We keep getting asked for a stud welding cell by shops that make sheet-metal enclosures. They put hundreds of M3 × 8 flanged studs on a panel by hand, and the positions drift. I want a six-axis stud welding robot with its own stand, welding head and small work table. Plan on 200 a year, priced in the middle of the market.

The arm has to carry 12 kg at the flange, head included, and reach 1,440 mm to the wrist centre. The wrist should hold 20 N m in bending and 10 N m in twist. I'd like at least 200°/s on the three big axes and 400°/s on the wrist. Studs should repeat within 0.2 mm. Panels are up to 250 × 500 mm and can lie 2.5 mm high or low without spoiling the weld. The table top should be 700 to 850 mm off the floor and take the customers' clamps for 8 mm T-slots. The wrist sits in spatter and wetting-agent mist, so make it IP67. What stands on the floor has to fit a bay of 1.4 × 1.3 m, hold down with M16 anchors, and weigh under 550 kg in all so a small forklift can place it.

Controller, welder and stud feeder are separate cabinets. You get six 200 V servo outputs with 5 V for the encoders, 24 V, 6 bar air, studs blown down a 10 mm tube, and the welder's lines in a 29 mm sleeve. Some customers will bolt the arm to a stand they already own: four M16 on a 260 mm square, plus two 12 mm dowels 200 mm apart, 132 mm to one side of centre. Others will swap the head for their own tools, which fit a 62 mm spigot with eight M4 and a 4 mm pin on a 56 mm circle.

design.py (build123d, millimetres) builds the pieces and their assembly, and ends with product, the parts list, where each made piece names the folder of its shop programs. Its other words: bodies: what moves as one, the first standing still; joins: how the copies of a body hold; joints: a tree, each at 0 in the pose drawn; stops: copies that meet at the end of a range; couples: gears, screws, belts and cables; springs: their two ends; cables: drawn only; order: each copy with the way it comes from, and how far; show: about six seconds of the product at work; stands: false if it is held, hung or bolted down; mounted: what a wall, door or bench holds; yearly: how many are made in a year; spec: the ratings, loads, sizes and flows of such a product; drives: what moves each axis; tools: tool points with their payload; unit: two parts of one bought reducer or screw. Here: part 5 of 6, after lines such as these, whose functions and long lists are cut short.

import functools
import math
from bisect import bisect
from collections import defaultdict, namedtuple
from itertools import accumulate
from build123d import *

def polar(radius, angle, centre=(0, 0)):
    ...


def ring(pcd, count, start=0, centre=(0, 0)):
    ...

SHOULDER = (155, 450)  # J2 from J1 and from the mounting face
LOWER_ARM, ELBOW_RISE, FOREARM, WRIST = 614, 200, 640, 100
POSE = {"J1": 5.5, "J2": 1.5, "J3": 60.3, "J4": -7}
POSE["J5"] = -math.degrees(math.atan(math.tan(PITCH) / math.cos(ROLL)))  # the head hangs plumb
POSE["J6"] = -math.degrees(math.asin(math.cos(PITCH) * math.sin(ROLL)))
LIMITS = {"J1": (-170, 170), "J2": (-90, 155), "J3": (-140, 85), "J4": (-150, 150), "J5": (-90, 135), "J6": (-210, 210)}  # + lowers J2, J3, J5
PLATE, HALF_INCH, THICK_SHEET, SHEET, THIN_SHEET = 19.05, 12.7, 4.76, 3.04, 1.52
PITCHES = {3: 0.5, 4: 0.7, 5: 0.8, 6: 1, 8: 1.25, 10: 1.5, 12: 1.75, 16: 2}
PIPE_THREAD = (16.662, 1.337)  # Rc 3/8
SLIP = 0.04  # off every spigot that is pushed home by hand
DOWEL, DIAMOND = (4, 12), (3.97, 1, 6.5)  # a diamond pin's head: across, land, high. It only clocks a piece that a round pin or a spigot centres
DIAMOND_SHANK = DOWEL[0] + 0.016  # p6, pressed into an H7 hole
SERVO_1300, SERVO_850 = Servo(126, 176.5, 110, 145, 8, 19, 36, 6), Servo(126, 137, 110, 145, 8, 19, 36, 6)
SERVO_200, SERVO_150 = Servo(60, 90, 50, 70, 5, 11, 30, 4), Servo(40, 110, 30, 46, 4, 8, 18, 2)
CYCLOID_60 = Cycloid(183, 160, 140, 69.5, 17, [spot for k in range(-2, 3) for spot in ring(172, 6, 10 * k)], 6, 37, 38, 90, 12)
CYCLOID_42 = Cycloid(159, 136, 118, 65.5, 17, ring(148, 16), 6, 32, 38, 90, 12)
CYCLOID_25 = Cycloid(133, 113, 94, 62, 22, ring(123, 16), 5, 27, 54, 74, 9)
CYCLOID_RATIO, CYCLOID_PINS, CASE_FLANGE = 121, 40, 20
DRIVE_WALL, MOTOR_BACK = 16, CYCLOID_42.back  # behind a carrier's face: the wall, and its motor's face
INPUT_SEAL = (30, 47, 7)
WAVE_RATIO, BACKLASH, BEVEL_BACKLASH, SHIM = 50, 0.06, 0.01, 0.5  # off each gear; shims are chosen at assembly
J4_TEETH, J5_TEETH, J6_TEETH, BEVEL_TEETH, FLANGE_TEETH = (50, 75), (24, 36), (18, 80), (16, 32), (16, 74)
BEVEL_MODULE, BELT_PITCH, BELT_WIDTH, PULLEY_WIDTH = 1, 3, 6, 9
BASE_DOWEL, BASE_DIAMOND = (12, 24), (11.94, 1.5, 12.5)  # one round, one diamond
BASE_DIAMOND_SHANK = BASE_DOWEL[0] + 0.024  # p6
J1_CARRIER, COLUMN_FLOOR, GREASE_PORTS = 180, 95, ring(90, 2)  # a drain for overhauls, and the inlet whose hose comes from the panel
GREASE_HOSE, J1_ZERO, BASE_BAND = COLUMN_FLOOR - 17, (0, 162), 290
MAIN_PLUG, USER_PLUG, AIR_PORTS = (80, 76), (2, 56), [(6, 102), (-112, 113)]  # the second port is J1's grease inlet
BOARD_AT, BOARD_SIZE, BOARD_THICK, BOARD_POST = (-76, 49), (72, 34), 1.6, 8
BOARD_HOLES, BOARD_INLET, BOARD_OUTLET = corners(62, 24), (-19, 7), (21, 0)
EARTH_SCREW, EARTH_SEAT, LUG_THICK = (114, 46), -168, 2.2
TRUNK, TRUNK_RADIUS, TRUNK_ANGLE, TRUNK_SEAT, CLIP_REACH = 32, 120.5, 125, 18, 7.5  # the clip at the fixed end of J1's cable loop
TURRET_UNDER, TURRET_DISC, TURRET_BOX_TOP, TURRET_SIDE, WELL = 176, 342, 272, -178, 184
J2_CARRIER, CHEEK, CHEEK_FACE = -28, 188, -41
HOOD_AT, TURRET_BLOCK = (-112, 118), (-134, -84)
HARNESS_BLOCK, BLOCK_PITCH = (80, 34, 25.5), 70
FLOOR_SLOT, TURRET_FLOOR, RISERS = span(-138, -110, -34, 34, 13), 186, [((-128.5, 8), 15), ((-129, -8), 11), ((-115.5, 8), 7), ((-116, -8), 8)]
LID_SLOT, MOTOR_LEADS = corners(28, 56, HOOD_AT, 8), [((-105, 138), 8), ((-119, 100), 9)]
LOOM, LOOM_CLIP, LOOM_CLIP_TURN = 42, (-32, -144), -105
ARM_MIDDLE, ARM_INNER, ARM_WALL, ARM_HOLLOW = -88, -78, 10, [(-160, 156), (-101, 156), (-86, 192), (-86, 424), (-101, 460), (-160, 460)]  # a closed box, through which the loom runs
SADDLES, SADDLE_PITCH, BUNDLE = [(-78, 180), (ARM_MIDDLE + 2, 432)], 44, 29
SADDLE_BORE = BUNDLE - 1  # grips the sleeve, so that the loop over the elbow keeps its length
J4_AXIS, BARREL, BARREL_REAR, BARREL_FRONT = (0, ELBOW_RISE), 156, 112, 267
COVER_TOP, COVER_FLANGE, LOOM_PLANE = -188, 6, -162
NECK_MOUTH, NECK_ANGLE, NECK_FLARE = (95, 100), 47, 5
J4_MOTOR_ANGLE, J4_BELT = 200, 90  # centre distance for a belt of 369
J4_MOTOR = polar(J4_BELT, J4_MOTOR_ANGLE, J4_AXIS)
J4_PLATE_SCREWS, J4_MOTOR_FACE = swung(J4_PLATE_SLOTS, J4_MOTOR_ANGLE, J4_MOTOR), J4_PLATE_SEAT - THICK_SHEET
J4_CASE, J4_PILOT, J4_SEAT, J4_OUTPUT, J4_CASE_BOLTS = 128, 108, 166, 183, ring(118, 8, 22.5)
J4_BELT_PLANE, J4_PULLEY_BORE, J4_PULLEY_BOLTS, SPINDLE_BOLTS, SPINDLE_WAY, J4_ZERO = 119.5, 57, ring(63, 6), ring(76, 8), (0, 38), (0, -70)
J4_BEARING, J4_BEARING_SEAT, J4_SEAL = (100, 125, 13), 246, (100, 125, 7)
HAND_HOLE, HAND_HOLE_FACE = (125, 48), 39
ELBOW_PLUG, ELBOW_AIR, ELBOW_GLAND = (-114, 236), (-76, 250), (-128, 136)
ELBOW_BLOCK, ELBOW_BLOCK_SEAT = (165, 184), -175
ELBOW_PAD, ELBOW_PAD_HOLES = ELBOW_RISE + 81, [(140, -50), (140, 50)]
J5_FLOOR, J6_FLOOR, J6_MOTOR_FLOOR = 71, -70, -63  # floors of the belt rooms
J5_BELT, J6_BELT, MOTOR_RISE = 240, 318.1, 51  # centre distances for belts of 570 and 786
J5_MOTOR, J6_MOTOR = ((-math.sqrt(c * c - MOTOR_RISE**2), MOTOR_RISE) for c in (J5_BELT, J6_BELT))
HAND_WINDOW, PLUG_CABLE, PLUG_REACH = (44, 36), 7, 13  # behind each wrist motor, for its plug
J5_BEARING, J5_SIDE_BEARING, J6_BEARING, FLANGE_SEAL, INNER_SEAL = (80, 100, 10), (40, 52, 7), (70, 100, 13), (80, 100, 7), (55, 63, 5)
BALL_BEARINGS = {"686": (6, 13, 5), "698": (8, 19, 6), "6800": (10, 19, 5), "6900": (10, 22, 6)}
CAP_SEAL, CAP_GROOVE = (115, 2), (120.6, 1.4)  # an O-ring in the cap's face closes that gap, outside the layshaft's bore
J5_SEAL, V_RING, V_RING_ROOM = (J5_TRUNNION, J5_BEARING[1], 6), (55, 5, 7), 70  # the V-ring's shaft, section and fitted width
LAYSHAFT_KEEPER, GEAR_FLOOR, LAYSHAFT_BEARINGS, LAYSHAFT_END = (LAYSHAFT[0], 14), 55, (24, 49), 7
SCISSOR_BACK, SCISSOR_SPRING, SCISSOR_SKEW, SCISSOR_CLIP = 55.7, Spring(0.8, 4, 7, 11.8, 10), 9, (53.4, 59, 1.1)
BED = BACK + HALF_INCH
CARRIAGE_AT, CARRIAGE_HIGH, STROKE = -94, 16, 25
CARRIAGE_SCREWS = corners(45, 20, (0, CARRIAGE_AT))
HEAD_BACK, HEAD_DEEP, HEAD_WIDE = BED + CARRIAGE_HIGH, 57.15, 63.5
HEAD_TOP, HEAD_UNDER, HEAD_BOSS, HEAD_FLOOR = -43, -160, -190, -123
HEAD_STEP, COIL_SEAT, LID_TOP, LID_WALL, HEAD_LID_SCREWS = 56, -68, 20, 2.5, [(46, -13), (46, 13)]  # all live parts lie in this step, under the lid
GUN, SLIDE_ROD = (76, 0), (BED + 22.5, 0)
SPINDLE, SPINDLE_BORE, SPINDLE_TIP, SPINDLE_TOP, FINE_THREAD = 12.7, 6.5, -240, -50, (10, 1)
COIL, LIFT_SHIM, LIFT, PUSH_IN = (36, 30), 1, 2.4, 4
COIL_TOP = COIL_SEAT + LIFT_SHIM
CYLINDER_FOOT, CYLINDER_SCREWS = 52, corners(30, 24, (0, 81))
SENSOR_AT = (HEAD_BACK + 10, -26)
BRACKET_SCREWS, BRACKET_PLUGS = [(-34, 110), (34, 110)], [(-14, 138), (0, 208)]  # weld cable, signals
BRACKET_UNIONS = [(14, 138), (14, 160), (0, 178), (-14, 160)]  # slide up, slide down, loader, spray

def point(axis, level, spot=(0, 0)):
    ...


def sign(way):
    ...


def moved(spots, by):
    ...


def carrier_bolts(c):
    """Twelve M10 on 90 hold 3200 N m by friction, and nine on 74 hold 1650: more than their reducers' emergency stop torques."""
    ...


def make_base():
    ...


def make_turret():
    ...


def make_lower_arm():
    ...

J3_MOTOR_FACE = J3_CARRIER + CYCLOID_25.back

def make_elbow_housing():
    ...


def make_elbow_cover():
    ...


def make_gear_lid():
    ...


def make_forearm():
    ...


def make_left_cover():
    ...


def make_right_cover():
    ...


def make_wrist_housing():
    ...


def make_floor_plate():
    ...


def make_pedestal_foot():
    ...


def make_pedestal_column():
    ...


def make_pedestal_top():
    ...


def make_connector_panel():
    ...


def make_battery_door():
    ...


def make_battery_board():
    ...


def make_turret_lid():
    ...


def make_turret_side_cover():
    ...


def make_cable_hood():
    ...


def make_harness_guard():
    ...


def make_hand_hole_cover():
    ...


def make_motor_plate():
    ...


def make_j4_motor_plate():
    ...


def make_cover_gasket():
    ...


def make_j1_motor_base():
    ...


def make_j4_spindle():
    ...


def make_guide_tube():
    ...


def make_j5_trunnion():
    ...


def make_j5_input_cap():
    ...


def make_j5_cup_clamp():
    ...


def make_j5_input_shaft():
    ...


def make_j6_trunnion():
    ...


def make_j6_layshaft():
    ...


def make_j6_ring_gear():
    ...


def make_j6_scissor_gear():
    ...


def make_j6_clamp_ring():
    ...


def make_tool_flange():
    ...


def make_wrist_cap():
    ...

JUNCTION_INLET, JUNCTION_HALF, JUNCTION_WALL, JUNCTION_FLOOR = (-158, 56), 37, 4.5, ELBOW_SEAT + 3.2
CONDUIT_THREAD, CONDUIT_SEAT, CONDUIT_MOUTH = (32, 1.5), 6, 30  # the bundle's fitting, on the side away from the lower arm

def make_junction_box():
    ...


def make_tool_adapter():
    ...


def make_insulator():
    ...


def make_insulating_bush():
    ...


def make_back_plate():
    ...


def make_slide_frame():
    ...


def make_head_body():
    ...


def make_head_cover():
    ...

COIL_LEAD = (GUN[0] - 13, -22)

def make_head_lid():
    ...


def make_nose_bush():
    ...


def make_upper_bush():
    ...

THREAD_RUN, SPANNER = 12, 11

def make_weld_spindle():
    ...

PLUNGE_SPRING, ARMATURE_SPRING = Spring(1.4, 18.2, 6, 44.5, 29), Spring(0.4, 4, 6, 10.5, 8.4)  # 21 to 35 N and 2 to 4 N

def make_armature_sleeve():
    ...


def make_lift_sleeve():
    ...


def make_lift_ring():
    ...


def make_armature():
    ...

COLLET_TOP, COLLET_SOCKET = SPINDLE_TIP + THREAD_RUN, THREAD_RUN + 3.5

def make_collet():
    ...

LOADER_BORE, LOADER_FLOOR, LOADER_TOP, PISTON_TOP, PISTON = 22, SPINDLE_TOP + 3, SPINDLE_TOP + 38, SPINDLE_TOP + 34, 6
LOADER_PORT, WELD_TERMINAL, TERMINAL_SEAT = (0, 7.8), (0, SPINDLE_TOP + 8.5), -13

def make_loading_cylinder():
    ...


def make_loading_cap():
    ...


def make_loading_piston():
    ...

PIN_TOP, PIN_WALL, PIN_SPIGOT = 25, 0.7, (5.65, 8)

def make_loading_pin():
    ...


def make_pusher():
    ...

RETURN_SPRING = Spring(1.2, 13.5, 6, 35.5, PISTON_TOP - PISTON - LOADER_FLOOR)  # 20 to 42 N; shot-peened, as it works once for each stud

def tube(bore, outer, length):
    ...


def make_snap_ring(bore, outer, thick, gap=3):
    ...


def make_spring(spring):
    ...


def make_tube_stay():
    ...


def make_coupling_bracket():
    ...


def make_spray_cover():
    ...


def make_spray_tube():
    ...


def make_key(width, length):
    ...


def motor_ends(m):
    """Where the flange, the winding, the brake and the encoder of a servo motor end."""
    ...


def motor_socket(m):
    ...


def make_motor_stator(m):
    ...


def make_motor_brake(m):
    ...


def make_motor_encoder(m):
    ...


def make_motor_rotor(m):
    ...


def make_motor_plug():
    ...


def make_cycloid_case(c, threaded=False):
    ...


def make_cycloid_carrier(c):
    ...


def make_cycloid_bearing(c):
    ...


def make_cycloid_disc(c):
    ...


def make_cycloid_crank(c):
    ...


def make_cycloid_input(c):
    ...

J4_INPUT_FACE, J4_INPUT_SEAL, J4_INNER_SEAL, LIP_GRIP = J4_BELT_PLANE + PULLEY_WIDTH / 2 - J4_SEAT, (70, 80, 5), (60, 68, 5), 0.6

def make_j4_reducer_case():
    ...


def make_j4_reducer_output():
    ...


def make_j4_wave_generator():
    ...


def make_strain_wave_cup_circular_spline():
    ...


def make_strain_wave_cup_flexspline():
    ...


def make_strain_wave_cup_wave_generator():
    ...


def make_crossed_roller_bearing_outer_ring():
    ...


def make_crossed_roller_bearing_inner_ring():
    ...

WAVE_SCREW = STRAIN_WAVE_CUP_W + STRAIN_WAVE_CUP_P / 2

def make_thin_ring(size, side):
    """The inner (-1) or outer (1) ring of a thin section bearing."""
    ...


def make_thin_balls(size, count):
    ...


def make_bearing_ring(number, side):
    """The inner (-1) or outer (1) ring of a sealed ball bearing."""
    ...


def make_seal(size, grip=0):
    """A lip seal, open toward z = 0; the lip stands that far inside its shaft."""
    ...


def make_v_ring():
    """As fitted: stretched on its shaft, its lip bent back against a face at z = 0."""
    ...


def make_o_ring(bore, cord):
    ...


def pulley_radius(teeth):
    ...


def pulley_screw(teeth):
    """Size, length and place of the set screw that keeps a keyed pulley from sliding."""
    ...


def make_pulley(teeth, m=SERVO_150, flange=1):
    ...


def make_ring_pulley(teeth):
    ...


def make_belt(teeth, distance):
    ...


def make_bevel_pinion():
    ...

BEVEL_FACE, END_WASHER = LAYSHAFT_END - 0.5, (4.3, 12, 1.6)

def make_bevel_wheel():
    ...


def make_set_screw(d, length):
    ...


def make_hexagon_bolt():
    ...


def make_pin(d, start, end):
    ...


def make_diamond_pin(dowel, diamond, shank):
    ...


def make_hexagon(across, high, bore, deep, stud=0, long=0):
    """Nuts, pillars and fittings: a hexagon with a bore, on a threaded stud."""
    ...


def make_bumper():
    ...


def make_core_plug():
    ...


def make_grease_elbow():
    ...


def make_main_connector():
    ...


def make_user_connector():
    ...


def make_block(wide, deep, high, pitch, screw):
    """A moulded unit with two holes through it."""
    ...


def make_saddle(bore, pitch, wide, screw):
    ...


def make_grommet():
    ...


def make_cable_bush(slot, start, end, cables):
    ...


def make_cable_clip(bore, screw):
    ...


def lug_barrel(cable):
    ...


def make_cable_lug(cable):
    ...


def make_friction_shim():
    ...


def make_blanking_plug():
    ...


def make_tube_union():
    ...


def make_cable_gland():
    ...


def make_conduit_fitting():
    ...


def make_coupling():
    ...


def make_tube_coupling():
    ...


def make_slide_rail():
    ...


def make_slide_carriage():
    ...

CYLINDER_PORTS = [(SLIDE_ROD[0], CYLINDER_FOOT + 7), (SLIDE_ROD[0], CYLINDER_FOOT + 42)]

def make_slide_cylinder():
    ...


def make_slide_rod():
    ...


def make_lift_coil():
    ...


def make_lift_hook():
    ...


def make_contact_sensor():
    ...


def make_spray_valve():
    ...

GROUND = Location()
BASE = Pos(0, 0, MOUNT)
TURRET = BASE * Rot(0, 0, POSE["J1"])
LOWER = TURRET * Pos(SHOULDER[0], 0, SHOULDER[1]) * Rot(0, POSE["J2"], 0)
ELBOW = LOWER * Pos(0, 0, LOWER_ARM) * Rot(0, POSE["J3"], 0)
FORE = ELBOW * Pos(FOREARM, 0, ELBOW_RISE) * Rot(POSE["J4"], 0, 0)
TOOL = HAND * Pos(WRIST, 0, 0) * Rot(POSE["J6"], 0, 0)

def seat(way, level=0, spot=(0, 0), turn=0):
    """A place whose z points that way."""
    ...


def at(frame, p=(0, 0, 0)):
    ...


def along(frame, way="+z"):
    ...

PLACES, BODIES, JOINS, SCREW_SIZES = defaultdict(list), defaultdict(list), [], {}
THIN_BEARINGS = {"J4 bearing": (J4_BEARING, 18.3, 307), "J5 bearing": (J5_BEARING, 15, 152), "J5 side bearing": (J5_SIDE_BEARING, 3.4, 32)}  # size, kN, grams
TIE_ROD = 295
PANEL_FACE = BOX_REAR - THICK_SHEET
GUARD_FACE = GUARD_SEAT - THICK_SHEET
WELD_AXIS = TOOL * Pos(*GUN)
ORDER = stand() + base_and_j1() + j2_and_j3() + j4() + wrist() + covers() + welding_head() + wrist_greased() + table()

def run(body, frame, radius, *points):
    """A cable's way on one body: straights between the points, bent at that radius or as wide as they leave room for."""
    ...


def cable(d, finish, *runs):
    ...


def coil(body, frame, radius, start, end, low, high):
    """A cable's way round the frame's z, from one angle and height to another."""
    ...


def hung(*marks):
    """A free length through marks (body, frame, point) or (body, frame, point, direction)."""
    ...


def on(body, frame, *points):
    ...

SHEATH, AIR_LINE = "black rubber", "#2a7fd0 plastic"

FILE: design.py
def harness():
    """The arm's own wiring."""
    inside, board, lines = PANEL_FACE + 12, PANEL_FACE + BOARD_POST + BOARD_THICK, []
    block_y, block_z = TURRET_BLOCK[1] + HARNESS_BLOCK[1] / 2, TURRET_BOX_TOP - HARNESS_BLOCK[2] / 2
    # Power, signal, user and air lines lie in a U that rolls along the base's trough as J1 turns.
    for (slot, d), (finish, (y, z), radius, low, high, x) in zip(RISERS, ((SHEATH, (80, 62), 126, 30, 124, -154), (SHEATH, (80, 88), 126, 43, 111, -139),
                                                                          (SHEATH, USER_PLUG, 113, 30, 124, -127), (AIR_LINE, AIR_PORTS[0], 113, 43, 111, -115))):
        entry, bend = polar(radius, TRUNK_ANGLE), (high - low) / 2
        lead = run("base", BASE, 48, (inside, y, z), (inside + 25, y, z), (*polar(40, TRUNK_ANGLE + 90, entry), low), (*entry, low))[:-1]
        loop = coil("base", BASE, radius, TRUNK_ANGLE, 30, low, low) + [["base", at(BASE, (*polar(radius, 30 - math.degrees(bend / radius)), low + bend)), [0, 0, 1]]] + coil("base", BASE, radius, 30, 110, high, high)
        riser = run("turret", TURRET, 46, (slot[0] + 17, slot[1] + 48, high), (*slot, high), (*slot, block_z - 55), (x, slot[1] - 8, block_z), (x, block_y, block_z))
        lines.append(cable(d, finish, lead, loop, riser))
    lines.append(cable(8, "white plastic", run("base", BASE, 30, (inside, *AIR_PORTS[1]), (-188, *AIR_PORTS[1]), (-105, 0, GREASE_HOSE), (GREASE_PORTS[1][0] - 8, 0, GREASE_HOSE))))
    lug = (EARTH_SEAT - lug_barrel(4), EARTH_SCREW[0])
    lines.append(cable(4, "#7fb800 plastic", run("base", BASE, 14, (inside, 92, 96), (inside + 20, 92, 96), (*lug, 96), (*lug, EARTH_SCREW[1] + 10))))
    inlet, outlet = moved([BOARD_INLET, BOARD_OUTLET], BOARD_AT)
    lines += [*[cable(1.4, finish, run("base", BASE, 10, (PANEL_FACE + 17, y, 78), (-212, y, 78), (-212, y, inlet[1]), (board, y, inlet[1]))) for finish, y in (("red plastic", inlet[0]), (SHEATH, inlet[0] - 2))],
              cable(2.5, SHEATH, run("base", BASE, 12, (board, *outlet), (-212, *outlet), (-208, -25, 78), (-208, 68, 76), (inside, 68, 76)))]

    j1, j2 = (-77, 0, J1_CARRIER + MOTOR_BACK - motor_socket(SERVO_850)[2]), (SHOULDER[0] - 77, J2_CARRIER + MOTOR_BACK - motor_socket(SERVO_1300)[2], SHOULDER[1])
    lines += [cable(8, SHEATH, run("turret", TURRET, 26, (-104, block_y, 253), (-104, -45, 253), (-105, 0, 244), *[(*MOTOR_LEADS[0][0], z) for z in (240, 301)], (-105, 70, 301), (-108, 0, j1[2]), j1)),
              cable(9, SHEATH, run("turret", TURRET, 27, (-168, block_y, 253), (-168, 10, 253), (-119, 50, 240), *[(*MOTOR_LEADS[1][0], z) for z in (240, 302)], (-119, 158, 302)),
                    hung(*on("turret", TURRET, ((-70, 190, 330), (1, 0, 0.8)), (5, 150, 425), (j2, (1, 0, 0)))))]

    neck = (math.cos(math.radians(NECK_ANGLE)), 0, math.sin(math.radians(NECK_ANGLE)))
    lines.append(cable(LOOM - 2, "#77726a fabric", hung(
        *on("turret", TURRET, ((TURRET_BLOCK[0], TURRET_BLOCK[1] - HARNESS_BLOCK[1] / 2, 250), (1, -1, 0)), ((*LOOM_CLIP, 250), (*polar(1, LOOM_CLIP_TURN + 90), 0)), ((35, -158, 262), (1, -0.08, 0.45))),
        *on("lower arm", LOWER, (-34, -160, -112), (9, -160, -20), (-8, -152, 60), ((-77, -113, 180), (-0.4, 0.33, 1)),
            *[((ARM_MIDDLE, -108.5, z), (0, 0, 1)) for z in (250, 370)], ((-84, -113, 436), (0.2, -0.33, 1)), (-54, -148, 535), (10, -162, 587)),
        *on("elbow", ELBOW, *[(tuple(point("y", LOOM_PLANE, polar(run, NECK_ANGLE, NECK_MOUTH))), neck) for run in (-22, 92)]))))

    face = ELBOW_BLOCK_SEAT + HARNESS_BLOCK[2]
    j3, j4 = (77, J3_MOTOR_FACE - motor_socket(SERVO_850)[2], 0), [(J4_MOTOR_FACE + motor_socket(SERVO_200)[2], *polar(r, J4_MOTOR_ANGLE + 90, J4_MOTOR)) for r in (66, 36)]
    lines += [cable(8, SHEATH, run("elbow", ELBOW, 25, (170, face, 163), (170, -136, 163), (165, -92, 126), (165, -29, 126), (150, -29, 84), (HAND_HOLE[0], -15, HAND_HOLE[1]), (HAND_HOLE[0], j3[1], HAND_HOLE[1]), (HAND_HOLE[0], *j3[1:]), j3)),
              cable(6, SHEATH, run("elbow", ELBOW, 20, (172, face, 175), (172, -128, 165), (168, *ELBOW_GLAND), (66, *ELBOW_GLAND), (j4[0][0], -112, 92), *j4)),
              cable(7, SHEATH, run("elbow", ELBOW, 22, (160, face, 203), (176, -114, 222), (150, *ELBOW_PLUG), (BARREL_REAR + 12, *ELBOW_PLUG))),
              cable(8, AIR_LINE, run("elbow", ELBOW, 25, (168, face, 194), (168, -138, 194), (184, *ELBOW_AIR), (BARREL_REAR + 8, *ELBOW_AIR)))]
    # The wrist motors' cables wind a turn and a half round the J4 spindle, like a clock spring.
    between, right, left = (J5_MOTOR[0] + J6_MOTOR[0]) / 2, J5_FLOOR - SERVO_150.length - PLUG_CABLE, J6_MOTOR_FLOOR + SERVO_150.length + PLUG_CABLE
    for start, x, side, way in (((181, face, 171), 202, -2.8, [(-338, left, 36), (between, left, 36), (between, right, MOTOR_RISE), (J5_MOTOR[0] - PLUG_REACH + 3, right, MOTOR_RISE)]),
                                ((181, face, 182), 208, 2.8, [(-344, left, MOTOR_RISE), (J6_MOTOR[0] - PLUG_REACH + 3, left, MOTOR_RISE)])):
        lines.append(cable(5, SHEATH, run("elbow", ELBOW, 20, start, (start[0], -138, start[2]), (x, -100, 192), (x, -72, 192)), coil("elbow", ELBOW * seat("+x", 0, J4_AXIS), 48, 250, 610, x, x + 12),
                           run("forearm", FORE, 16, (x - FOREARM + 15, 48, -8), (x - FOREARM + 16, 40, 38), (x - FOREARM + 16, side, 38), (way[0][0], side, 38), *way)))
    return lines


def dress_pack():
    """The welder's bundle, the head's lines and the stud tube."""
    saddle, up, ahead, back, down = GUARD_FACE - SADDLE_BORE / 2, (0, 0, 1), (1, 0, 0), (-1, 0, 0), (0, 0, -1)
    rear, front, split = BED + SHEET - 16, BED + SHEET + 30, (-46, 0, 203)
    ((low_y, low_z), (_, top_z)), (*slide_unions, loader_union, spray_union) = BRACKET_PLUGS, BRACKET_UNIONS
    # From the upper saddle the bundle loops, 800 long, behind the elbow to the junction's far side. Under the forearm it hangs in a bow of 330 spare length.
    # While this head is fitted, the controller's soft limits hold J5 to 105 degrees downward, and J6 to 120 either way.
    lines = [cable(BUNDLE, "black fabric", hung(*on("base", GROUND, ((-760, -200, 16), ahead), (-520, -200, 130), (-286, -205, 430), (-144, -215, 570)),
                                            *on("lower arm", LOWER, (-168, -212, -225), (-92, -202, -76), *[((x, saddle, z + end), up) for x, z in SADDLES for end in (-18, 18)], ((-118, -150, 554), (-1, 1, 2))),
                                            *on("elbow", ELBOW, ((-260, 51, -132), (-6, 7, 2)), (-287, 109, -102), (-270, 160, -50), (-224, 170, 4), (-178, 134, 43),
                                                *[((JUNCTION_INLET[0], JUNCTION_HALF + y, JUNCTION_INLET[1]), (0, -1, 0)) for y in (CONDUIT_MOUTH, CONDUIT_SEAT)]))),
             cable(26, "black fabric", hung(*on("elbow", ELBOW, *[((x, *J4_AXIS), ahead) for x in (20, 170)]),
                                            *on("forearm", FORE, ((-377, 0, 0), ahead), ((-287, 65, -58), (1, 6, -4)), ((-222, 133, -92), (6, 1.5, -1)), ((-100, 31, -25), (-2, -4, 5))),
                                            *on("flange", TOOL, (split, (1, 0, 0.3))))),
             cable(8, SHEATH, hung(*on("flange", TOOL, (split, (1, 0, 0.3)), ((rear, 0, top_z), ahead))))]
    for d, (u, v) in zip((7, 4, 4, 8, 4, 4), ring(16, 6)):
        x, z = JUNCTION_INLET[0] + u, JUNCTION_INLET[1] + v
        lines.append(cable(d, SHEATH, run("elbow", ELBOW, 24, (x, JUNCTION_HALF + CONDUIT_SEAT, z), (x, -18, z), (4, u, ELBOW_RISE + v), (20, u, ELBOW_RISE + v))))
    for d, (y, z), drop in zip((7, 4, 4, 4, 4), BRACKET_PLUGS[:1] + BRACKET_UNIONS, (-22, -22, -12, -6, -12)):
        lines.append(cable(d, SHEATH, run("flange", TOOL, 3 * d, split, (drop, y, split[2]), (drop, y, z), (rear, y, z))))
    union, lug = BED + SHEET + 8, TERMINAL_SEAT - lug_barrel(7)
    lines += [cable(7, SHEATH, hung(*on("flange", TOOL, ((front, low_y, low_z), ahead), ((130, -18, 92), down)), *on("spindle", WELD_AXIS, (28, -18, 60), *[((0, lug, z), down) for z in (LID_TOP + 2, WELD_TERMINAL[1] + 10)]))),
              cable(4, SHEATH, hung(*on("flange", TOOL, ((union, *loader_union), ahead), ((120, 18, 106), down)), *on("spindle", WELD_AXIS, (18, 18, 62), ((0, LOADER_PORT[1] + 2, LID_TOP + 2), down), ((*LOADER_PORT, LOADER_TOP + 17), down), ((*LOADER_PORT, LOADER_TOP + 6), down))))]
    for (x, z), (y, high), out in zip(CYLINDER_PORTS, slide_unions, (62, 54)):
        lines.append(cable(4, SHEATH, run("flange", TOOL, 14, (union, y, high), (front + 18, y, high), (front + 18, out, high - 20), (x, out, z + 22), (x, out, z), (x, 26, z))))
    start = [(front, 0, top_z), (front + 16, 0, top_z), (front + 16, -36, top_z - 30)]
    lines += [cable(3, SHEATH, run("flange", TOOL, 12, *start, (46, -30, 110), (46, -30, 60)), run("head", TOOL, 12, (*COIL_LEAD, LID_TOP + 2), (*COIL_LEAD, COIL_TOP + 26), (GUN[0] - 7, -17, COIL_TOP + 10), (GUN[0] - 7, -17, COIL_TOP + 2))),
              cable(4, SHEATH, run("flange", TOOL, 14, (union, *spray_union), (front + 8, *spray_union), (front + 8, -46, 146), (62, -46, 104)),
                    hung(*on("flange", TOOL, ((92, -65, 60), down), ((56, -65, 24), back), (12, -65, 0), (-15, -68, -50))), run("flange", TOOL, 13, (-12, -40, -82), (-4, 0, -82), (-4, 0, -110))),
              cable(3, SHEATH, run("flange", TOOL, 14, *start, (62, -40, 104)), hung(*on("flange", TOOL, ((92, -61, 60), down), ((56, -61, 24), back), (12, -60, 0), (-10, -66, -50))),
                    run("flange", TOOL, 13, (-6, -40, -82), (2, 0, -82), (2, 0, -110))),
              cable(3, SHEATH, run("flange", TOOL, 12, (front, 0, top_z), (front + 16, 0, top_z), (front + 16, 42, top_z - 30), (62, 44, 20)),
                    hung(*on("head", TOOL, (90, 46, -70), ((56, 38, -160), down))), run("head", TOOL, 12, (SENSOR_AT[0], 12, -186), (SENSOR_AT[0], SENSOR_AT[1] + 9, -186)))]
    # From the elbow's saddle the stud tube bows out sideways, 750 long: the outstretched wrist takes 685 and the bend into the coupling.
    return lines + [cable(10, "white plastic", hung(
        *on("base", GROUND, ((420, -760, 5), (0, 1, 0)), (400, -440, 130), (223, -330, 285), (49, -330, 361), (-92, -322, 480), (-26, -310, 590), (118, -300, 671)),
        *on("turret", TURRET, (274, -320, 273), (464, -330, 382), (524, -326, 460)),
        *on("lower arm", LOWER, (191, -255, 102), (10, -205, 166), (-98, -186, 290), (-83, -184, 449), (-40, -190, 574), (-21, -152, 672)),
        *on("elbow", ELBOW, (-101, -80, 114), (-67, -60, 180), (5, -36, 250), *[((x, 0, ELBOW_PAD + 5.5), ahead) for x in (126, 154)]),
        *on("forearm", FORE, (-401, -81, 94), (-323, -156, 91), (-239, -193, 105)),
        *on("flange", TOOL, (1, -133, 206), (53, -62, 181), ((*GUN, 110), down)), *on("loader", WELD_AXIS, ((0, 0, PIN_TOP + 2), down))))]


# ---------------------------------------------------------------- pieces
BLUE, YELLOW, BLACK = "#0b4fd8 paint", "#f7c410 paint", "black paint"
IRON, CAST, ALUMINIUM, STEEL, ALLOY, GEAR_STEEL, BRASS, ACETAL = "ductile iron", "aluminium A356", "aluminium 6061-T6", "mild steel S235", "alloy steel 42CrMo4", "case-hardening steel 16MnCr5", "brass C360", "acetal (POM)"
MADE = [(IRON, BLUE, "Base, Turret"),
        (CAST, BLUE, "Lower arm, Elbow housing, Elbow cover, Gear lid, Forearm, Left cover, Right cover, Wrist housing"),
        (STEEL, "#0a62dc paint", "Floor plate, Pedestal foot, Pedestal column, Pedestal top, Leg foot"),
        (STEEL, BLUE, "Connector panel, Battery door, Turret lid, Turret side cover, Cable hood, Harness guard, Hand hole cover"),
        (STEEL, "zinc steel", "Motor plate, J4 motor plate, Tube stay, Coupling bracket"), (STEEL, "blackened steel", "Armature, J6 clamp ring"),
        ("aluminium 6063-T6", "anodised aluminium", "Side rail, Inner rail, End rail, Table spacer, Table leg, Stretcher"),
        (ALUMINIUM, "anodised aluminium", "J5 input cap, Tool adapter, Back plate"), (ALUMINIUM, BLUE, "Wrist cap"), (ALUMINIUM, BLACK, "Slide frame, Head body"),
        ("steel C45", "blackened steel", "J1 motor base, J4 spindle, J5 cup clamp"),
        (ALLOY, "bright steel", "J5 trunnion, J6 trunnion, J5 input shaft, Tool flange, Pusher"), (GEAR_STEEL, "ground steel", "J6 layshaft, J6 ring gear, J6 scissor gear"),
        (ACETAL, "black plastic", "Guide tube, Nose bush, Upper bush"), ("phenolic laminate", "light grey plastic", "Insulator, Insulating bush, Armature sleeve"),
        (BRASS, "brass", "Loading cylinder, Loading cap, Loading piston"), ("phosphor bronze", "bronze", "Weld spindle, Collet"),
        ("stainless steel 304", "stainless steel", "Loading pin, Spray tube"), ("spring steel", "spring steel", "Plunge spring, Return spring, Scissor spring, Armature spring"), ("tool steel O1", "ground steel", "Lift sleeve, Lift ring"),
        ("aluminium 5052-H32", YELLOW, "Head cover"), ("PA12", YELLOW, "Spray cover, Head lid"), ("HDPE", "black plastic", "Junction box"),
        ("rubber NBR", "black rubber", "Cover gasket"), ("FR4", "green plastic", "Battery board")]
PIECES = {name: {"folder": name.lower().replace(" ", "_"), "material": material, "finish": finish} for material, finish, names in MADE for name in names.split(", ")}


def threads(way, level, spots, d, depth, male=False, pitch=None):
    return [{"male": male, "d": d, "pitch": pitch or PITCHES[d], "from": list(point(way, level, s)), "to": list(point(way, level - sign(way) * depth, s))} for s in spots]


def bought(title, material, finish, parts):
    """A unit as it is sold: parts gives each of its pieces' grams, or its grams and threads."""
    for name, data in parts.items():
        grams, tapped_holes = data if isinstance(data, tuple) else (data, None)
        PIECES[name] = {"bought": title, "material": material, "finish": finish, "grams": grams, **({"threads": tapped_holes} if tapped_holes else {})}


AXIS = [(0, 0)]
# The main motors are wound for speed, 0.59 and 0.54 N m/A: at the axes' top speeds, 4600 and 5200 rpm, their back EMF is 165 and 170 V.
for watts, m, torque, amps, rpm, top, grams in ((1300, SERVO_1300, 8.3, 14, 1500, 5000, 8600), (850, SERVO_850, 5.4, 10, 1500, 5500, 6500),
                                                (200, SERVO_200, 0.64, 1.6, 3000, 6000, 1300), (150, SERVO_150, 0.48, 1.6, 3000, 6000, 700)):
    name = f"Servo {watts} W"
    bought(f"AC servo motor {watts} W 200 V {amps} A, {torque} N m rated at {rpm} rpm, {top} rpm in short moves, with 24 V brake and absolute encoder", "steel", BLACK, {
        f"{name} stator": (0.55 * grams, m is SERVO_150 and threads("+z", 0, ring(m.pcd, 4, 45), m.screw, -motor_ends(m)[0])),
        f"{name} rotor": (0.2 * grams, m.side > 100 and threads("+z", m.reach, AXIS, 6, 18)), f"{name} brake": 0.2 * grams,
        f"{name} encoder": (0.05 * grams, m is SERVO_150 and threads("-z", -m.length, AXIS, 12, 7, pitch=1))})
bought("keyed angled hybrid motor plug M12, 12 poles", "PA6", "black plastic", {"Motor plug": (12, threads("+z", 0, AXIS, 12, 6, True, 1))})
for axis, size, c, torque, grams in (("J1", 42, CYCLOID_42, 412, 6300), ("J2", 60, CYCLOID_60, 600, 8900), ("J3", 25, CYCLOID_25, 245, 3800)):
    name = f"Reducer {size}"
    bought(f"cycloidal reducer size {size}, {CYCLOID_RATIO} to 1, {torque} N m", "alloy steel", "blackened steel", {
        f"{axis} reducer case": (0.29 * grams, axis == "J2" and threads("-z", c.flange, c.screws, c.screw, CASE_FLANGE)),
        f"{name} carrier": (0.37 * grams, threads("-z", 0, carrier_bolts(c), 10, 18)), f"{name} main bearing": 0.04 * grams, f"{name} disc": 0.075 * grams,
        f"{name} crankshaft": 0.027 * grams, f"{name} input gear": 0.03 * grams})
J4_UNIT = "strain wave reducer, sealed hollow-shaft unit 32 with crossed roller bearing, greased for life, 50 to 1, 44 N m, bore 55"
bought(J4_UNIT, "rubber FKM", "black rubber", {"J4 input seal": 12, "J4 inner seal": 8})
bought(J4_UNIT, "alloy steel", "bright steel", {
    "J4 reducer case": 1500, "J4 reducer output": (600, threads("+z", J4_OUTPUT - J4_SEAT, SPINDLE_BOLTS, 5, 11)), "J4 wave generator": (500, threads("-z", J4_INPUT_FACE, J4_PULLEY_BOLTS, 3, 10))})
bought("strain wave reducer, cup component set 20, 50 to 1, 25 N m", "alloy steel", "bright steel", {
    "J5 circular spline": 130, "J5 flexspline": 56, "J5 wave generator": (84, [t for way in ("+x", "-y") for t in threads(way, sign(way) * 10.45, [(0, WAVE_SCREW)], 3, 5.95)])})
bought("straight bevel pinion shaft, module 1, 16 teeth, keyed, hardened and lapped", "alloy steel", "blackened steel", {"Bevel pinion": 18})
bought("straight bevel gear, module 1, 32 teeth, bore 10 with keyway, hardened and lapped", "alloy steel", "blackened steel", {"Bevel wheel": 28})
for name, title, grams in (("Bevel shim", "shim ring 10 x 12.5 x 0.5", 0.2), ("Trunnion shim", "shim ring 40 x 44 x 0.5", 1), ("Input shim", "shim ring DIN 988 13 x 19 x 0.5", 0.6),
                           ("Layshaft spacer", "bearing spacer 10 x 12.5 x 20", 7), ("End washer", "thick washer DIN 7349 M4", 1.2)):
    bought(title, "steel", "bright steel", {name: grams})
bought("diamond locating pin, hardened, shank 4 p6 x 5.5, head 3.97 x 6.5", "steel", "ground steel", {"Diamond pin 4x12": 1})
bought("diamond locating pin, hardened and ground, shank 12 p6 x 11.5, head 11.94 x 12.5", "steel", "ground steel", {"Diamond pin 12x24": 16})
bought("rubber blanking plug 4", "rubber NBR", "black rubber", {"Blanking plug": 0.2})
for name, (size, load, grams) in THIN_BEARINGS.items():
    bought("thin section bearing {} x {} x {}, radial, {} kN, sealed 2RS".format(*size, load), "bearing steel", "ground steel",  # drawn without their lips
           {f"{name} inner ring": 0.41 * grams, f"{name} outer ring": 0.47 * grams, f"{name} balls": 0.12 * grams})
bought("crossed roller bearing 70 x 100 x 13, split outer ring, 27.7 kN", "bearing steel", "ground steel", {"J6 bearing inner ring": 150, "J6 bearing outer ring": 200})
for number in BALL_BEARINGS:
    PIECES.update({f"Bearing {number} {side} ring": {"bought": f"BEARING {number}"} for side in ("inner", "outer")})
for name, size in (("Input seal", INPUT_SEAL), ("J4 seal", J4_SEAL), ("J5 seal", J5_SEAL), ("Flange seal", FLANGE_SEAL), ("J6 inner seal", INNER_SEAL)):
    bought("rotary shaft seal {} x {} x {}, type A, nbr".format(*size), "rubber NBR", "black rubber", {name: round(size[0] / 3)})
bought("V-ring seal VA-55, bore 49 stretched to 55, 9 wide free and 7 fitted, nbr", "rubber NBR", "black rubber", {"J5 V-ring seal": 4})
O_RINGS = {"Reducer 60 O-ring": (CYCLOID_60.pilot - 3.2, 2), "Reducer 42 O-ring": (CYCLOID_42.pilot - 3.2, 2), "Reducer 25 O-ring": (CYCLOID_25.pilot - 3.2, 2), "Piston O-ring": (LOADER_BORE - 2.5, 1.5), "Pin O-ring": (6, 1),
           "Wrist cap O-ring": CAP_SEAL}
PIECES.update({name: {"bought": "ORING {:g}x{:g}".format(*size)} for name, size in O_RINGS.items()})

for teeth, bore in [(J4_TEETH[0], SERVO_200.shaft)] + [(teeth, SERVO_150.shaft) for teeth in J5_TEETH + J6_TEETH]:
    d, _, level = pulley_screw(teeth)
    bought(f"timing pulley HTD 3M, {teeth} teeth, 6 mm belt, bore {bore} with keyway", "aluminium", "aluminium",
           {f"Pulley {teeth}": (round(teeth**2 / 60), threads("+y", pulley_radius(teeth), [(0, level)], d, pulley_radius(teeth) - bore / 2))})
bought("timing pulley HTD 3M, 75 teeth, 6 mm belt, bore 57 with six holes", "aluminium", "aluminium", {"Pulley 75": 31})
for width, length in ((2, 8), (3, 10)):
    bought(f"parallel key DIN6885 A {width} x {width} x {length}, steel C45", "steel C45", "bright steel", {f"Key {width}x{length}": round(0.0074 * width**2 * length, 2)})
for name, length in (("J4 belt", 369), ("J5 belt", 570), ("J6 belt", 786)):
    bought(f"timing belt round-tooth 3 mm, 6 wide, endless, {length} long, {length // BELT_PITCH} teeth", "rubber", "black rubber", {name: length // 75})
    PIECES[name]["flexible"] = True
bought("stop bumper 50 x 26 x 30, steel block faced with polyurethane, two holes", "steel", "black rubber", {"Stop bumper": 170})
bought("cup core plug DIN 443, 56", "steel", BLUE, {"Core plug": 40})
bought("swivelling elbow M10x1 for grease hose 8", "brass", "nickel", {"Grease elbow": (25, threads("+z", 0, AXIS, 10, 7, True, 1))})
bought("screw plug DIN 906 M10x1", "steel", "blackened steel", {"Grease plug": (4, threads("+z", 0, AXIS, 10, 8, True, 1))})
bought("screw plug DIN 906 R3/8", "steel", "zinc steel", {"Air plug": (13, threads("+z", 0, AXIS, PIPE_THREAD[0], 10, True, PIPE_THREAD[1]))})
bought("bulkhead air port Rc3/8 to push-in 8, M16x1", "brass", "nickel", {"Air port": (40, threads("+z", 0, AXIS, 16, 12, True, 1) + threads("+z", 14, AXIS, PIPE_THREAD[0], 11, pitch=PIPE_THREAD[1]))})
bought("push-in fitting M5, tube 4", "brass", "nickel", {"Air fitting": (3, threads("+z", 0, AXIS, 5, 4, True))})
bought("bulkhead line coupling M12x1", "brass", "dark grey plastic", {"Line coupling": (35, threads("+z", 0, AXIS, 12, 16, True, 1))})
bought("bulkhead push-in union M12x1, tube 4", "brass", "dark grey plastic", {"Tube union": (16, threads("+z", 0, AXIS, 12, 16, True, 1))})
for d in (12, 16):
    bought(f"lock nut M{d}x1", "brass", "nickel", {f"Lock nut M{d}x1": (d // 4, threads("+z", 5, AXIS, d, 5, pitch=1))})
bought("tubular cable lug 10 mm2, M5", "copper", "nickel", {"Weld lug": 5})
bought("tubular cable lug 4 mm2, M5", "copper", "nickel", {"Earth lug": 4})
bought("rubber-lined P-clip 32", "steel", "zinc steel", {"Trunk clip": 18})
bought("rubber-lined P-clip 40", "steel", "zinc steel", {"Loom clip": 24})
bought("split rubber grommet for four cables", "rubber NBR", "black rubber", {"Trunk grommet": 26})
bought("split rubber grommet for two cables", "rubber NBR", "black rubber", {"Lid grommet": 15})
bought("diamond-coated friction shim for strain wave cup 20", "steel", "nickel", {"Friction shim": 0.6})
bought("plain snap ring for shaft 55, groove 53.4 x 1.2", "spring steel", "blackened spring steel", {"Scissor clip": 4})
PIECES["Scissor clip"]["flexible"] = True
bought("all-plastic push-in reducer, stud tube 10 to 6.35", ACETAL, "white plastic", {"Tube coupling": 4})
bought("keyed robot cable connector, 72 poles (9 of 30 A, 63 of 5 A), 500 V", "aluminium", "grey paint", {"Main connector": 260})
bought("round connector JL05-2A20-29, 17 poles, with cap", "aluminium", "dark grey paint", {"User connector": 45})
bought("keyed harness connector block, 96 poles (9 of 30 A, 87 of 5 A), 300 V, with one air contact", "PA6", "white plastic", {"Harness block": 70})
bought("lithium battery pack 3.6 V 2.4 Ah in its holder", "PA6", "black plastic", {"Battery pack": 26})
bought("laser distance sensor 24 V, range 50 to 150", "aluminium", "white paint", {"Contact sensor": 90})
bought("hexagon pillar M3 x 8, male and female", "brass", "nickel", {"Board pillar": (2, threads("+z", 0, AXIS, 3, 3, True) + threads("+z", BOARD_POST, AXIS, 3, 6))})
bought("two-hole pipe saddle 28", "steel", "zinc steel", {"Bundle saddle": 55})
bought("straight conduit fitting M32x1.5 with locking clip, for sleeve 29", "PA6", "black plastic", {"Conduit fitting": (13, threads("+z", 0, AXIS, CONDUIT_THREAD[0], 8, True, CONDUIT_THREAD[1]))})
bought("two-hole pipe saddle 11", "steel", "zinc steel", {"Tube saddle": 28})
bought("rubber grommet 9 x 14 x 3", "rubber NBR", "black rubber", {"Grommet": 1})
bought("end cap for profile 40 x 40", "PA6", "black plastic", {"End cap": 6})
bought("wide miniature profile rail 15 with carriage", "stainless steel", "ground steel", {"Slide rail": 260, "Slide carriage": (140, threads("+x", HEAD_BACK, CARRIAGE_SCREWS, 4, 5.5))})
bought("compact air cylinder 32 x 25, double acting, rod extended and ending in M6, with end switches", "aluminium", "dark grey paint", {
    "Slide cylinder": (170, threads("-x", BED, CYLINDER_SCREWS, 5, 9) + threads("+y", 22.5, CYLINDER_PORTS, 5, 6)), "Slide rod": (120, threads("+z", HEAD_TOP, AXIS, 6, 11, True))})
bought("hollow lift solenoid 36 x 30, 24 V 240 W at 3 % duty, 65 N over 2.5 mm", "steel", "zinc steel", {"Lift coil": 170})
bought("shoulder screw M3, shoulder 4 x 3", "alloy steel", "blackened steel", {"Lift hook": (1, threads("+z", 0, AXIS, 3, 4, True))})
bought("shim ring DIN 988 4 x 8 x 1", "steel", "bright steel", {"Lift shim": 0.3})
bought("spray solenoid valve 24 V 2 W", "brass", "black plastic", {"Spray valve": 110})
PIECES.update({name: {"bought": title, "finish": "blackened steel" if name.startswith("Screw") else BLUE} for name, title in SCREW_SIZES.items()})
PIECES["Foot bolt M16x40"] = {"bought": "ISO4017 M16x40", "finish": "blackened steel"}
PIECES.update({name: {"bought": title} for name, title in {
    "Bolt M16x40": "ISO4017 M16x40", "Washer M16": "ISO7089 M16", "Washer M10": "ISO7089 M10", "Washer M6": "ISO7089 M6", "Nut M6": "ISO4032 M6", "Tie rod": f"ROD M6x{TIE_ROD}", "Dowel 12x24": "ISO2338 12x24", "Dowel 4x12": "ISO2338 4x12",
    "Cable gland": "GLAND M12", "Set screw M3x3": "ISO4026 M3x3", "Set screw M3x6": "ISO4026 M3x6", "Set screw M4x5": "ISO4026 M4x5", "Set screw M4x10": "ISO4026 M4x10", "Washer M4": "ISO7089 M4"}.items()})
FINE = dict(spots=AXIS, d=FINE_THREAD[0], pitch=FINE_THREAD[1])
PIECES["Weld spindle"]["threads"] = threads("-z", SPINDLE_TIP, depth=THREAD_RUN - 2, male=True, **FINE) + threads("+z", SPINDLE_TOP, depth=THREAD_RUN - 2, male=True, **FINE)
PIECES["Collet"]["threads"] = threads("+z", COLLET_TOP, depth=THREAD_RUN, **FINE)
PIECES["Loading cylinder"]["threads"] = threads("-z", SPINDLE_TOP - THREAD_RUN, depth=THREAD_RUN, **FINE)


# ---------------------------------------------------------------- joints and drives
def hinge(name, on, moves, frame, way="+z"):
    limits = {"range": [round(limit - POSE[name], 1) for limit in LIMITS[name]]} if name in LIMITS else {}
    return {"name": name, "type": "hinge", "on": on, "moves": moves, "at": at(frame), "axis": along(frame, way), **limits}


def slide(name, on, moves, way, stroke):
    return {"name": name, "type": "slide", "on": on, "moves": moves, "at": at(WELD_AXIS), "axis": along(TOOL, way), "range": [0, stroke]}


def drive(joint, motor, copy, rated, peak, speed):
    return {"joint": joint, "by": [f"Servo {motor} W stator-{copy}", f"Servo {motor} W rotor-{copy}"], "rated": rated, "peak": peak, "speed": speed, "brake": True}


WELD = [{"move": {"slide": STROKE, "plunge": PUSH_IN}, "seconds": 0.4}, {"move": {"lift": LIFT, "plunge": PUSH_IN + 2}, "seconds": 0.1},
        {"move": {"lift": 0, "plunge": PUSH_IN}, "seconds": 0.1}, {"move": {"slide": 0, "plunge": 0, "load": 0}, "seconds": 0.3}]


def copies(name, piece):
    return [place * piece for place in PLACES[name]]


if __name__ == "__main__":
    assembly = Compound(children=[
        *copies("Floor plate", make_floor_plate()),  # Floor plate
        *copies("Pedestal foot", make_pedestal_foot()),  # Pedestal foot
        *copies("Pedestal column", make_pedestal_column()),  # Pedestal column
        *copies("Pedestal top", make_pedestal_top()),  # Pedestal top
        *copies("Washer M16", tube(17, 30, 3)),  # Washer M16
        *copies("Foot bolt M16x40", make_hexagon_bolt()),  # Foot bolt M16x40
        *copies("Bolt M16x40", make_hexagon_bolt()),  # Bolt M16x40
        *copies("Dowel 12x24", make_pin(BASE_DOWEL[0], 0, BASE_DOWEL[1])),  # Dowel 12x24
        *copies("Diamond pin 12x24", make_diamond_pin(BASE_DOWEL, BASE_DIAMOND, BASE_DIAMOND_SHANK)),  # Diamond pin 12x24
        *copies("Base", make_base()),  # Base
        *copies("Stop bumper", make_bumper()),  # Stop bumper
        *copies("J1 reducer case", make_cycloid_case(CYCLOID_42)),  # J1 reducer case
        *copies("Reducer 42 carrier", make_cycloid_carrier(CYCLOID_42)),  # Reducer 42 carrier
        *copies("Reducer 42 main bearing", make_cycloid_bearing(CYCLOID_42)),  # Reducer 42 main bearing
        *copies("Reducer 42 disc", make_cycloid_disc(CYCLOID_42)),  # Reducer 42 disc
        *copies("Reducer 42 crankshaft", make_cycloid_crank(CYCLOID_42)),  # Reducer 42 crankshaft
        *copies("Reducer 42 O-ring", make_o_ring(*O_RINGS["Reducer 42 O-ring"])),  # Reducer 42 O-ring
        *copies("Turret", make_turret()),  # Turret
        *copies("J1 motor base", make_j1_motor_base()),  # J1 motor base
        *copies("Input seal", make_seal(INPUT_SEAL)),  # Input seal
        *copies("Servo 850 W stator", make_motor_stator(SERVO_850)),  # Servo 850 W stator
        *copies("Servo 850 W brake", make_motor_brake(SERVO_850)),  # Servo 850 W brake
        *copies("Servo 850 W encoder", make_motor_encoder(SERVO_850)),  # Servo 850 W encoder
        *copies("Servo 850 W rotor", make_motor_rotor(SERVO_850)),  # Servo 850 W rotor
        *copies("Reducer 42 input gear", make_cycloid_input(CYCLOID_42)),  # Reducer 42 input gear
        *copies("Connector panel", make_connector_panel()),  # Connector panel
        *copies("Main connector", make_main_connector()),  # Main connector
        *copies("User connector", make_user_connector()),  # User connector
        *copies("Air port", make_hexagon(22, 14, PIPE_THREAD[0], 11, 16, 12)),  # Air port
        *copies("Battery door", make_battery_door()),  # Battery door
        *copies("Board pillar", make_hexagon(5.5, BOARD_POST, 3, 6, 3, 3)),  # Board pillar
        *copies("Battery board", make_battery_board()),  # Battery board
        *copies("Battery pack", make_block(68, 16, 17, 60, 3)),  # Battery pack
        *copies("J2 reducer case", make_cycloid_case(CYCLOID_60, threaded=True)),  # J2 reducer case
        *copies("Reducer 60 carrier", make_cycloid_carrier(CYCLOID_60)),  # Reducer 60 carrier
        *copies("Reducer 60 main bearing", make_cycloid_bearing(CYCLOID_60)),  # Reducer 60 main bearing
        *copies("Reducer 60 disc", make_cycloid_disc(CYCLOID_60)),  # Reducer 60 disc
        *copies("Reducer 60 crankshaft", make_cycloid_crank(CYCLOID_60)),  # Reducer 60 crankshaft
        *copies("Reducer 60 input gear", make_cycloid_input(CYCLOID_60)),  # Reducer 60 input gear
        *copies("Reducer 60 O-ring", make_o_ring(*O_RINGS["Reducer 60 O-ring"])),  # Reducer 60 O-ring
        *copies("Servo 1300 W stator", make_motor_stator(SERVO_1300)),  # Servo 1300 W stator
        *copies("Servo 1300 W brake", make_motor_brake(SERVO_1300)),  # Servo 1300 W brake
        *copies("Servo 1300 W encoder", make_motor_encoder(SERVO_1300)),  # Servo 1300 W encoder
        *copies("Servo 1300 W rotor", make_motor_rotor(SERVO_1300)),  # Servo 1300 W rotor
        *copies("Lower arm", make_lower_arm()),  # Lower arm
        *copies("Core plug", make_core_plug()),  # Core plug
        *copies("J3 reducer case", make_cycloid_case(CYCLOID_25)),  # J3 reducer case
        *copies("Reducer 25 carrier", make_cycloid_carrier(CYCLOID_25)),  # Reducer 25 carrier
        *copies("Reducer 25 main bearing", make_cycloid_bearing(CYCLOID_25)),  # Reducer 25 main bearing
        *copies("Reducer 25 disc", make_cycloid_disc(CYCLOID_25)),  # Reducer 25 disc
        *copies("Reducer 25 crankshaft", make_cycloid_crank(CYCLOID_25)),  # Reducer 25 crankshaft
        *copies("Reducer 25 O-ring", make_o_ring(*O_RINGS["Reducer 25 O-ring"])),  # Reducer 25 O-ring
        *copies("Elbow housing", make_elbow_housing()),  # Elbow housing
        *copies("Reducer 25 input gear", make_cycloid_input(CYCLOID_25)),  # Reducer 25 input gear
        *copies("Grease plug", make_set_screw(10, 8)),  # Grease plug
        *copies("Grease elbow", make_grease_elbow()),  # Grease elbow
        *copies("Washer M10", tube(10.5, 20, 2)),  # Washer M10
        *copies("J4 reducer case", make_j4_reducer_case()),  # J4 reducer case
        *copies("J4 reducer output", make_j4_reducer_output()),  # J4 reducer output
        *copies("J4 wave generator", make_j4_wave_generator()),  # J4 wave generator
        *copies("J4 input seal", make_seal(J4_INPUT_SEAL, LIP_GRIP)),  # J4 input seal
        *copies("J4 inner seal", make_seal(J4_INNER_SEAL, LIP_GRIP)),  # J4 inner seal
        *copies("Servo 200 W stator", make_motor_stator(SERVO_200)),  # Servo 200 W stator
        *copies("Servo 200 W brake", make_motor_brake(SERVO_200)),  # Servo 200 W brake
        *copies("Servo 200 W encoder", make_motor_encoder(SERVO_200)),  # Servo 200 W encoder
        *copies("Servo 200 W rotor", make_motor_rotor(SERVO_200)),  # Servo 200 W rotor
        *copies("Dowel 4x12", make_pin(DOWEL[0], 0, DOWEL[1])),  # Dowel 4x12
        *copies("Diamond pin 4x12", make_diamond_pin(DOWEL, DIAMOND, DIAMOND_SHANK)),  # Diamond pin 4x12
        *copies("Gear lid", make_gear_lid()),  # Gear lid
        *copies("J4 motor plate", make_j4_motor_plate()),  # J4 motor plate
        *copies("Pulley 50", make_pulley(50, SERVO_200, flange=0)),  # Pulley 50
        *copies("Pulley 75", make_ring_pulley(75)),  # Pulley 75
        *copies("J4 belt", make_belt(J4_TEETH, J4_BELT)),  # J4 belt
        *copies("Set screw M4x5", make_set_screw(4, 5)),  # Set screw M4x5
        *copies("Set screw M4x10", make_set_screw(4, 10)),  # Set screw M4x10
        *copies("Guide tube", make_guide_tube()),  # Guide tube
        *copies("J4 spindle", make_j4_spindle()),  # J4 spindle
        *copies("J4 bearing inner ring", make_thin_ring(J4_BEARING, -1)),  # J4 bearing inner ring
        *copies("J4 bearing outer ring", make_thin_ring(J4_BEARING, 1)),  # J4 bearing outer ring
        *copies("J4 bearing balls", make_thin_balls(J4_BEARING, 33)),  # J4 bearing balls
        *copies("J4 seal", make_seal(J4_SEAL)),  # J4 seal
        *copies("Forearm", make_forearm()),  # Forearm
        *copies("Wrist housing", make_wrist_housing()),  # Wrist housing
        *copies("Bearing 6900 inner ring", make_bearing_ring("6900", -1)),  # Bearing 6900 inner ring
        *copies("Bearing 6900 outer ring", make_bearing_ring("6900", 1)),  # Bearing 6900 outer ring
        *copies("Bevel wheel", make_bevel_wheel()),  # Bevel wheel
        *copies("J6 layshaft", make_j6_layshaft()),  # J6 layshaft
        *copies("Layshaft spacer", tube(10.1, 12.5, LAYSHAFT_BEARINGS[1] - LAYSHAFT_BEARINGS[0] - BALL_BEARINGS["6800"][2])),  # Layshaft spacer
        *copies("Bevel shim", tube(10.1, 12.5, SHIM)),  # Bevel shim
        *copies("Trunnion shim", tube(40.1, 44, SHIM)),  # Trunnion shim
        *copies("Input shim", tube(13.1, 18.9, SHIM)),  # Input shim
        *copies("End washer", tube(*END_WASHER)),  # End washer
        *copies("Key 3x10", make_key(3, 10)),  # Key 3x10
        *copies("Key 2x8", make_key(2, 8)),  # Key 2x8
        *copies("Washer M4", tube(4.3, 9, 0.8)),  # Washer M4
        *copies("Bearing 6800 inner ring", make_bearing_ring("6800", -1)),  # Bearing 6800 inner ring
        *copies("Bearing 6800 outer ring", make_bearing_ring("6800", 1)),  # Bearing 6800 outer ring
        *copies("J6 inner seal", make_seal(INNER_SEAL)),  # J6 inner seal
        *copies("Tool flange", make_tool_flange()),  # Tool flange
        *copies("J6 bearing inner ring", make_crossed_roller_bearing_inner_ring()),  # J6 bearing inner ring
        *copies("J6 bearing outer ring", make_crossed_roller_bearing_outer_ring()),  # J6 bearing outer ring
        *copies("J6 clamp ring", make_j6_clamp_ring()),  # J6 clamp ring
        *copies("J6 ring gear", make_j6_ring_gear()),  # J6 ring gear
        *copies("J6 scissor gear", make_j6_scissor_gear()),  # J6 scissor gear
        *copies("Scissor spring", make_spring(SCISSOR_SPRING)),  # Scissor spring
        *copies("Scissor clip", make_snap_ring(*SCISSOR_CLIP)),  # Scissor clip
        *copies("Wrist cap", make_wrist_cap()),  # Wrist cap
        *copies("Flange seal", make_seal(FLANGE_SEAL)),  # Flange seal
        *copies("Wrist cap O-ring", make_o_ring(*O_RINGS["Wrist cap O-ring"])),  # Wrist cap O-ring
        *copies("J5 side bearing inner ring", make_thin_ring(J5_SIDE_BEARING, -1)),  # J5 side bearing inner ring
        *copies("J5 side bearing outer ring", make_thin_ring(J5_SIDE_BEARING, 1)),  # J5 side bearing outer ring
        *copies("J5 side bearing balls", make_thin_balls(J5_SIDE_BEARING, 22)),  # J5 side bearing balls
        *copies("J5 bearing inner ring", make_thin_ring(J5_BEARING, -1)),  # J5 bearing inner ring
        *copies("J5 bearing outer ring", make_thin_ring(J5_BEARING, 1)),  # J5 bearing outer ring
        *copies("J5 bearing balls", make_thin_balls(J5_BEARING, 33)),  # J5 bearing balls
        *copies("J5 seal", make_seal(J5_SEAL, SLIP / 2)),  # J5 seal
        *copies("J5 V-ring seal", make_v_ring()),  # J5 V-ring seal
        *copies("J6 trunnion", make_j6_trunnion()),  # J6 trunnion
        *copies("Bevel pinion", make_bevel_pinion()),  # Bevel pinion
        *copies("J5 trunnion", make_j5_trunnion()),  # J5 trunnion
        *copies("J5 flexspline", make_strain_wave_cup_flexspline()),  # J5 flexspline
        *copies("J5 circular spline", make_strain_wave_cup_circular_spline()),  # J5 circular spline
        *copies("Friction shim", make_friction_shim()),  # Friction shim
        *copies("J5 cup clamp", make_j5_cup_clamp()),  # J5 cup clamp
        *copies("Bearing 686 inner ring", make_bearing_ring("686", -1)),  # Bearing 686 inner ring
        *copies("Bearing 686 outer ring", make_bearing_ring("686", 1)),  # Bearing 686 outer ring
        *copies("J5 input shaft", make_j5_input_shaft()),  # J5 input shaft
        *copies("J5 wave generator", make_strain_wave_cup_wave_generator()),  # J5 wave generator
        *copies("Set screw M3x6", make_set_screw(3, 6)),  # Set screw M3x6
        *copies("J5 input cap", make_j5_input_cap()),  # J5 input cap
        *copies("Bearing 698 inner ring", make_bearing_ring("698", -1)),  # Bearing 698 inner ring
        *copies("Bearing 698 outer ring", make_bearing_ring("698", 1)),  # Bearing 698 outer ring
        *copies("Servo 150 W stator", make_motor_stator(SERVO_150)),  # Servo 150 W stator
        *copies("Servo 150 W brake", make_motor_brake(SERVO_150)),  # Servo 150 W brake
        *copies("Servo 150 W encoder", make_motor_encoder(SERVO_150)),  # Servo 150 W encoder
        *copies("Servo 150 W rotor", make_motor_rotor(SERVO_150)),  # Servo 150 W rotor
        *copies("Motor plate", make_motor_plate()),  # Motor plate
        *copies("Motor plug", make_motor_plug()),  # Motor plug
        *copies("Blanking plug", make_blanking_plug()),  # Blanking plug
        *copies("Pulley 24", make_pulley(24)),  # Pulley 24
        *copies("Set screw M3x3", make_set_screw(3, 3)),  # Set screw M3x3
        *copies("Pulley 36", make_pulley(36)),  # Pulley 36
        *copies("J5 belt", make_belt(J5_TEETH, J5_BELT)),  # J5 belt
        *copies("Pulley 18", make_pulley(18)),  # Pulley 18
        *copies("Pulley 80", make_pulley(80)),  # Pulley 80
        *copies("J6 belt", make_belt(J6_TEETH, J6_BELT)),  # J6 belt
        *copies("Cover gasket", make_cover_gasket()),  # Cover gasket
        *copies("Left cover", make_left_cover()),  # Left cover
        *copies("Right cover", make_right_cover()),  # Right cover
        *copies("Turret lid", make_turret_lid()),  # Turret lid
        *copies("Harness block", make_block(*HARNESS_BLOCK, BLOCK_PITCH, 4)),  # Harness block
        *copies("Cable hood", make_cable_hood()),  # Cable hood
        *copies("Turret side cover", make_turret_side_cover()),  # Turret side cover
        *copies("Harness guard", make_harness_guard()),  # Harness guard
        *copies("Bundle saddle", make_saddle(SADDLE_BORE, SADDLE_PITCH, 36, 4)),  # Bundle saddle
        *copies("Conduit fitting", make_conduit_fitting()),  # Conduit fitting
        *copies("Cable gland", make_cable_gland()),  # Cable gland
        *copies("Elbow cover", make_elbow_cover()),  # Elbow cover
        *copies("Hand hole cover", make_hand_hole_cover()),  # Hand hole cover
        *copies("Grommet", make_grommet()),  # Grommet
        *copies("Trunk grommet", make_cable_bush(FLOOR_SLOT, TURRET_UNDER, TURRET_FLOOR, RISERS)),  # Trunk grommet
        *copies("Lid grommet", make_cable_bush(LID_SLOT, TURRET_BOX_TOP, TURRET_BOX_TOP + THICK_SHEET, MOTOR_LEADS)),  # Lid grommet
        *copies("Trunk clip", make_cable_clip(TRUNK, 5)),  # Trunk clip
        *copies("Loom clip", make_cable_clip(LOOM - 2, 4)),  # Loom clip
        *copies("Earth lug", make_cable_lug(4)),  # Earth lug
        *copies("Air plug", make_set_screw(PIPE_THREAD[0], 10)),  # Air plug
        *copies("Junction box", make_junction_box()),  # Junction box
        *copies("Tube saddle", make_saddle(11, 100, 18, 6)),  # Tube saddle
        *copies("Tool adapter", make_tool_adapter()),  # Tool adapter
        *copies("Insulator", make_insulator()),  # Insulator
        *copies("Insulating bush", make_insulating_bush()),  # Insulating bush
        *copies("Back plate", make_back_plate()),  # Back plate
        *copies("Slide rail", make_slide_rail()),  # Slide rail
        *copies("Slide carriage", make_slide_carriage()),  # Slide carriage
        *copies("Slide frame", make_slide_frame()),  # Slide frame
        *copies("Head body", make_head_body()),  # Head body
        *copies("Nose bush", make_nose_bush()),  # Nose bush
        *copies("Upper bush", make_upper_bush()),  # Upper bush
        *copies("Weld spindle", make_weld_spindle()),  # Weld spindle
        *copies("Armature sleeve", make_armature_sleeve()),  # Armature sleeve
        *copies("Armature", make_armature()),  # Armature
        *copies("Lift sleeve", make_lift_sleeve()),  # Lift sleeve
        *copies("Lift ring", make_lift_ring()),  # Lift ring
        *copies("Lift hook", make_lift_hook()),  # Lift hook
        *copies("Armature spring", make_spring(ARMATURE_SPRING)),  # Armature spring
        *copies("Lift shim", tube(4.1, 8, LIFT_SHIM)),  # Lift shim
        *copies("Plunge spring", make_spring(PLUNGE_SPRING)),  # Plunge spring
        *copies("Lift coil", make_lift_coil()),  # Lift coil
        *copies("Loading cylinder", make_loading_cylinder()),  # Loading cylinder
        *copies("Return spring", make_spring(RETURN_SPRING)),  # Return spring
        *copies("Weld lug", make_cable_lug(7)),  # Weld lug
        *copies("Loading pin", make_loading_pin()),  # Loading pin
        *copies("Pusher", make_pusher()),  # Pusher
        *copies("Loading piston", make_loading_piston()),  # Loading piston
        *copies("Piston O-ring", make_o_ring(*O_RINGS["Piston O-ring"])),  # Piston O-ring
        *copies("Pin O-ring", make_o_ring(*O_RINGS["Pin O-ring"])),  # Pin O-ring
        *copies("Loading cap", make_loading_cap()),  # Loading cap
        *copies("Air fitting", make_hexagon(8, 14, 4, 11, 5, 4)),  # Air fitting
        *copies("Tube coupling", make_tube_coupling()),  # Tube coupling
        *copies("Collet", make_collet()),  # Collet
        *copies("Slide cylinder", make_slide_cylinder()),  # Slide cylinder
        *copies("Slide rod", make_slide_rod()),  # Slide rod
        *copies("Head cover", make_head_cover()),  # Head cover
        *copies("Head lid", make_head_lid()),  # Head lid
        *copies("Contact sensor", make_contact_sensor()),  # Contact sensor
        *copies("Tube stay", make_tube_stay()),  # Tube stay
        *copies("Coupling bracket", make_coupling_bracket()),  # Coupling bracket
        *copies("Line coupling", make_coupling()),  # Line coupling
        *copies("Tube union", make_tube_union()),  # Tube union
        *copies("Lock nut M12x1", make_hexagon(15, 5, 12, 5)),  # Lock nut M12x1
        *copies("Lock nut M16x1", make_hexagon(20, 5, 16, 5)),  # Lock nut M16x1
        *copies("Spray valve", make_spray_valve()),  # Spray valve
        *copies("Spray cover", make_spray_cover()),  # Spray cover
        *copies("Spray tube", make_spray_tube()),  # Spray tube
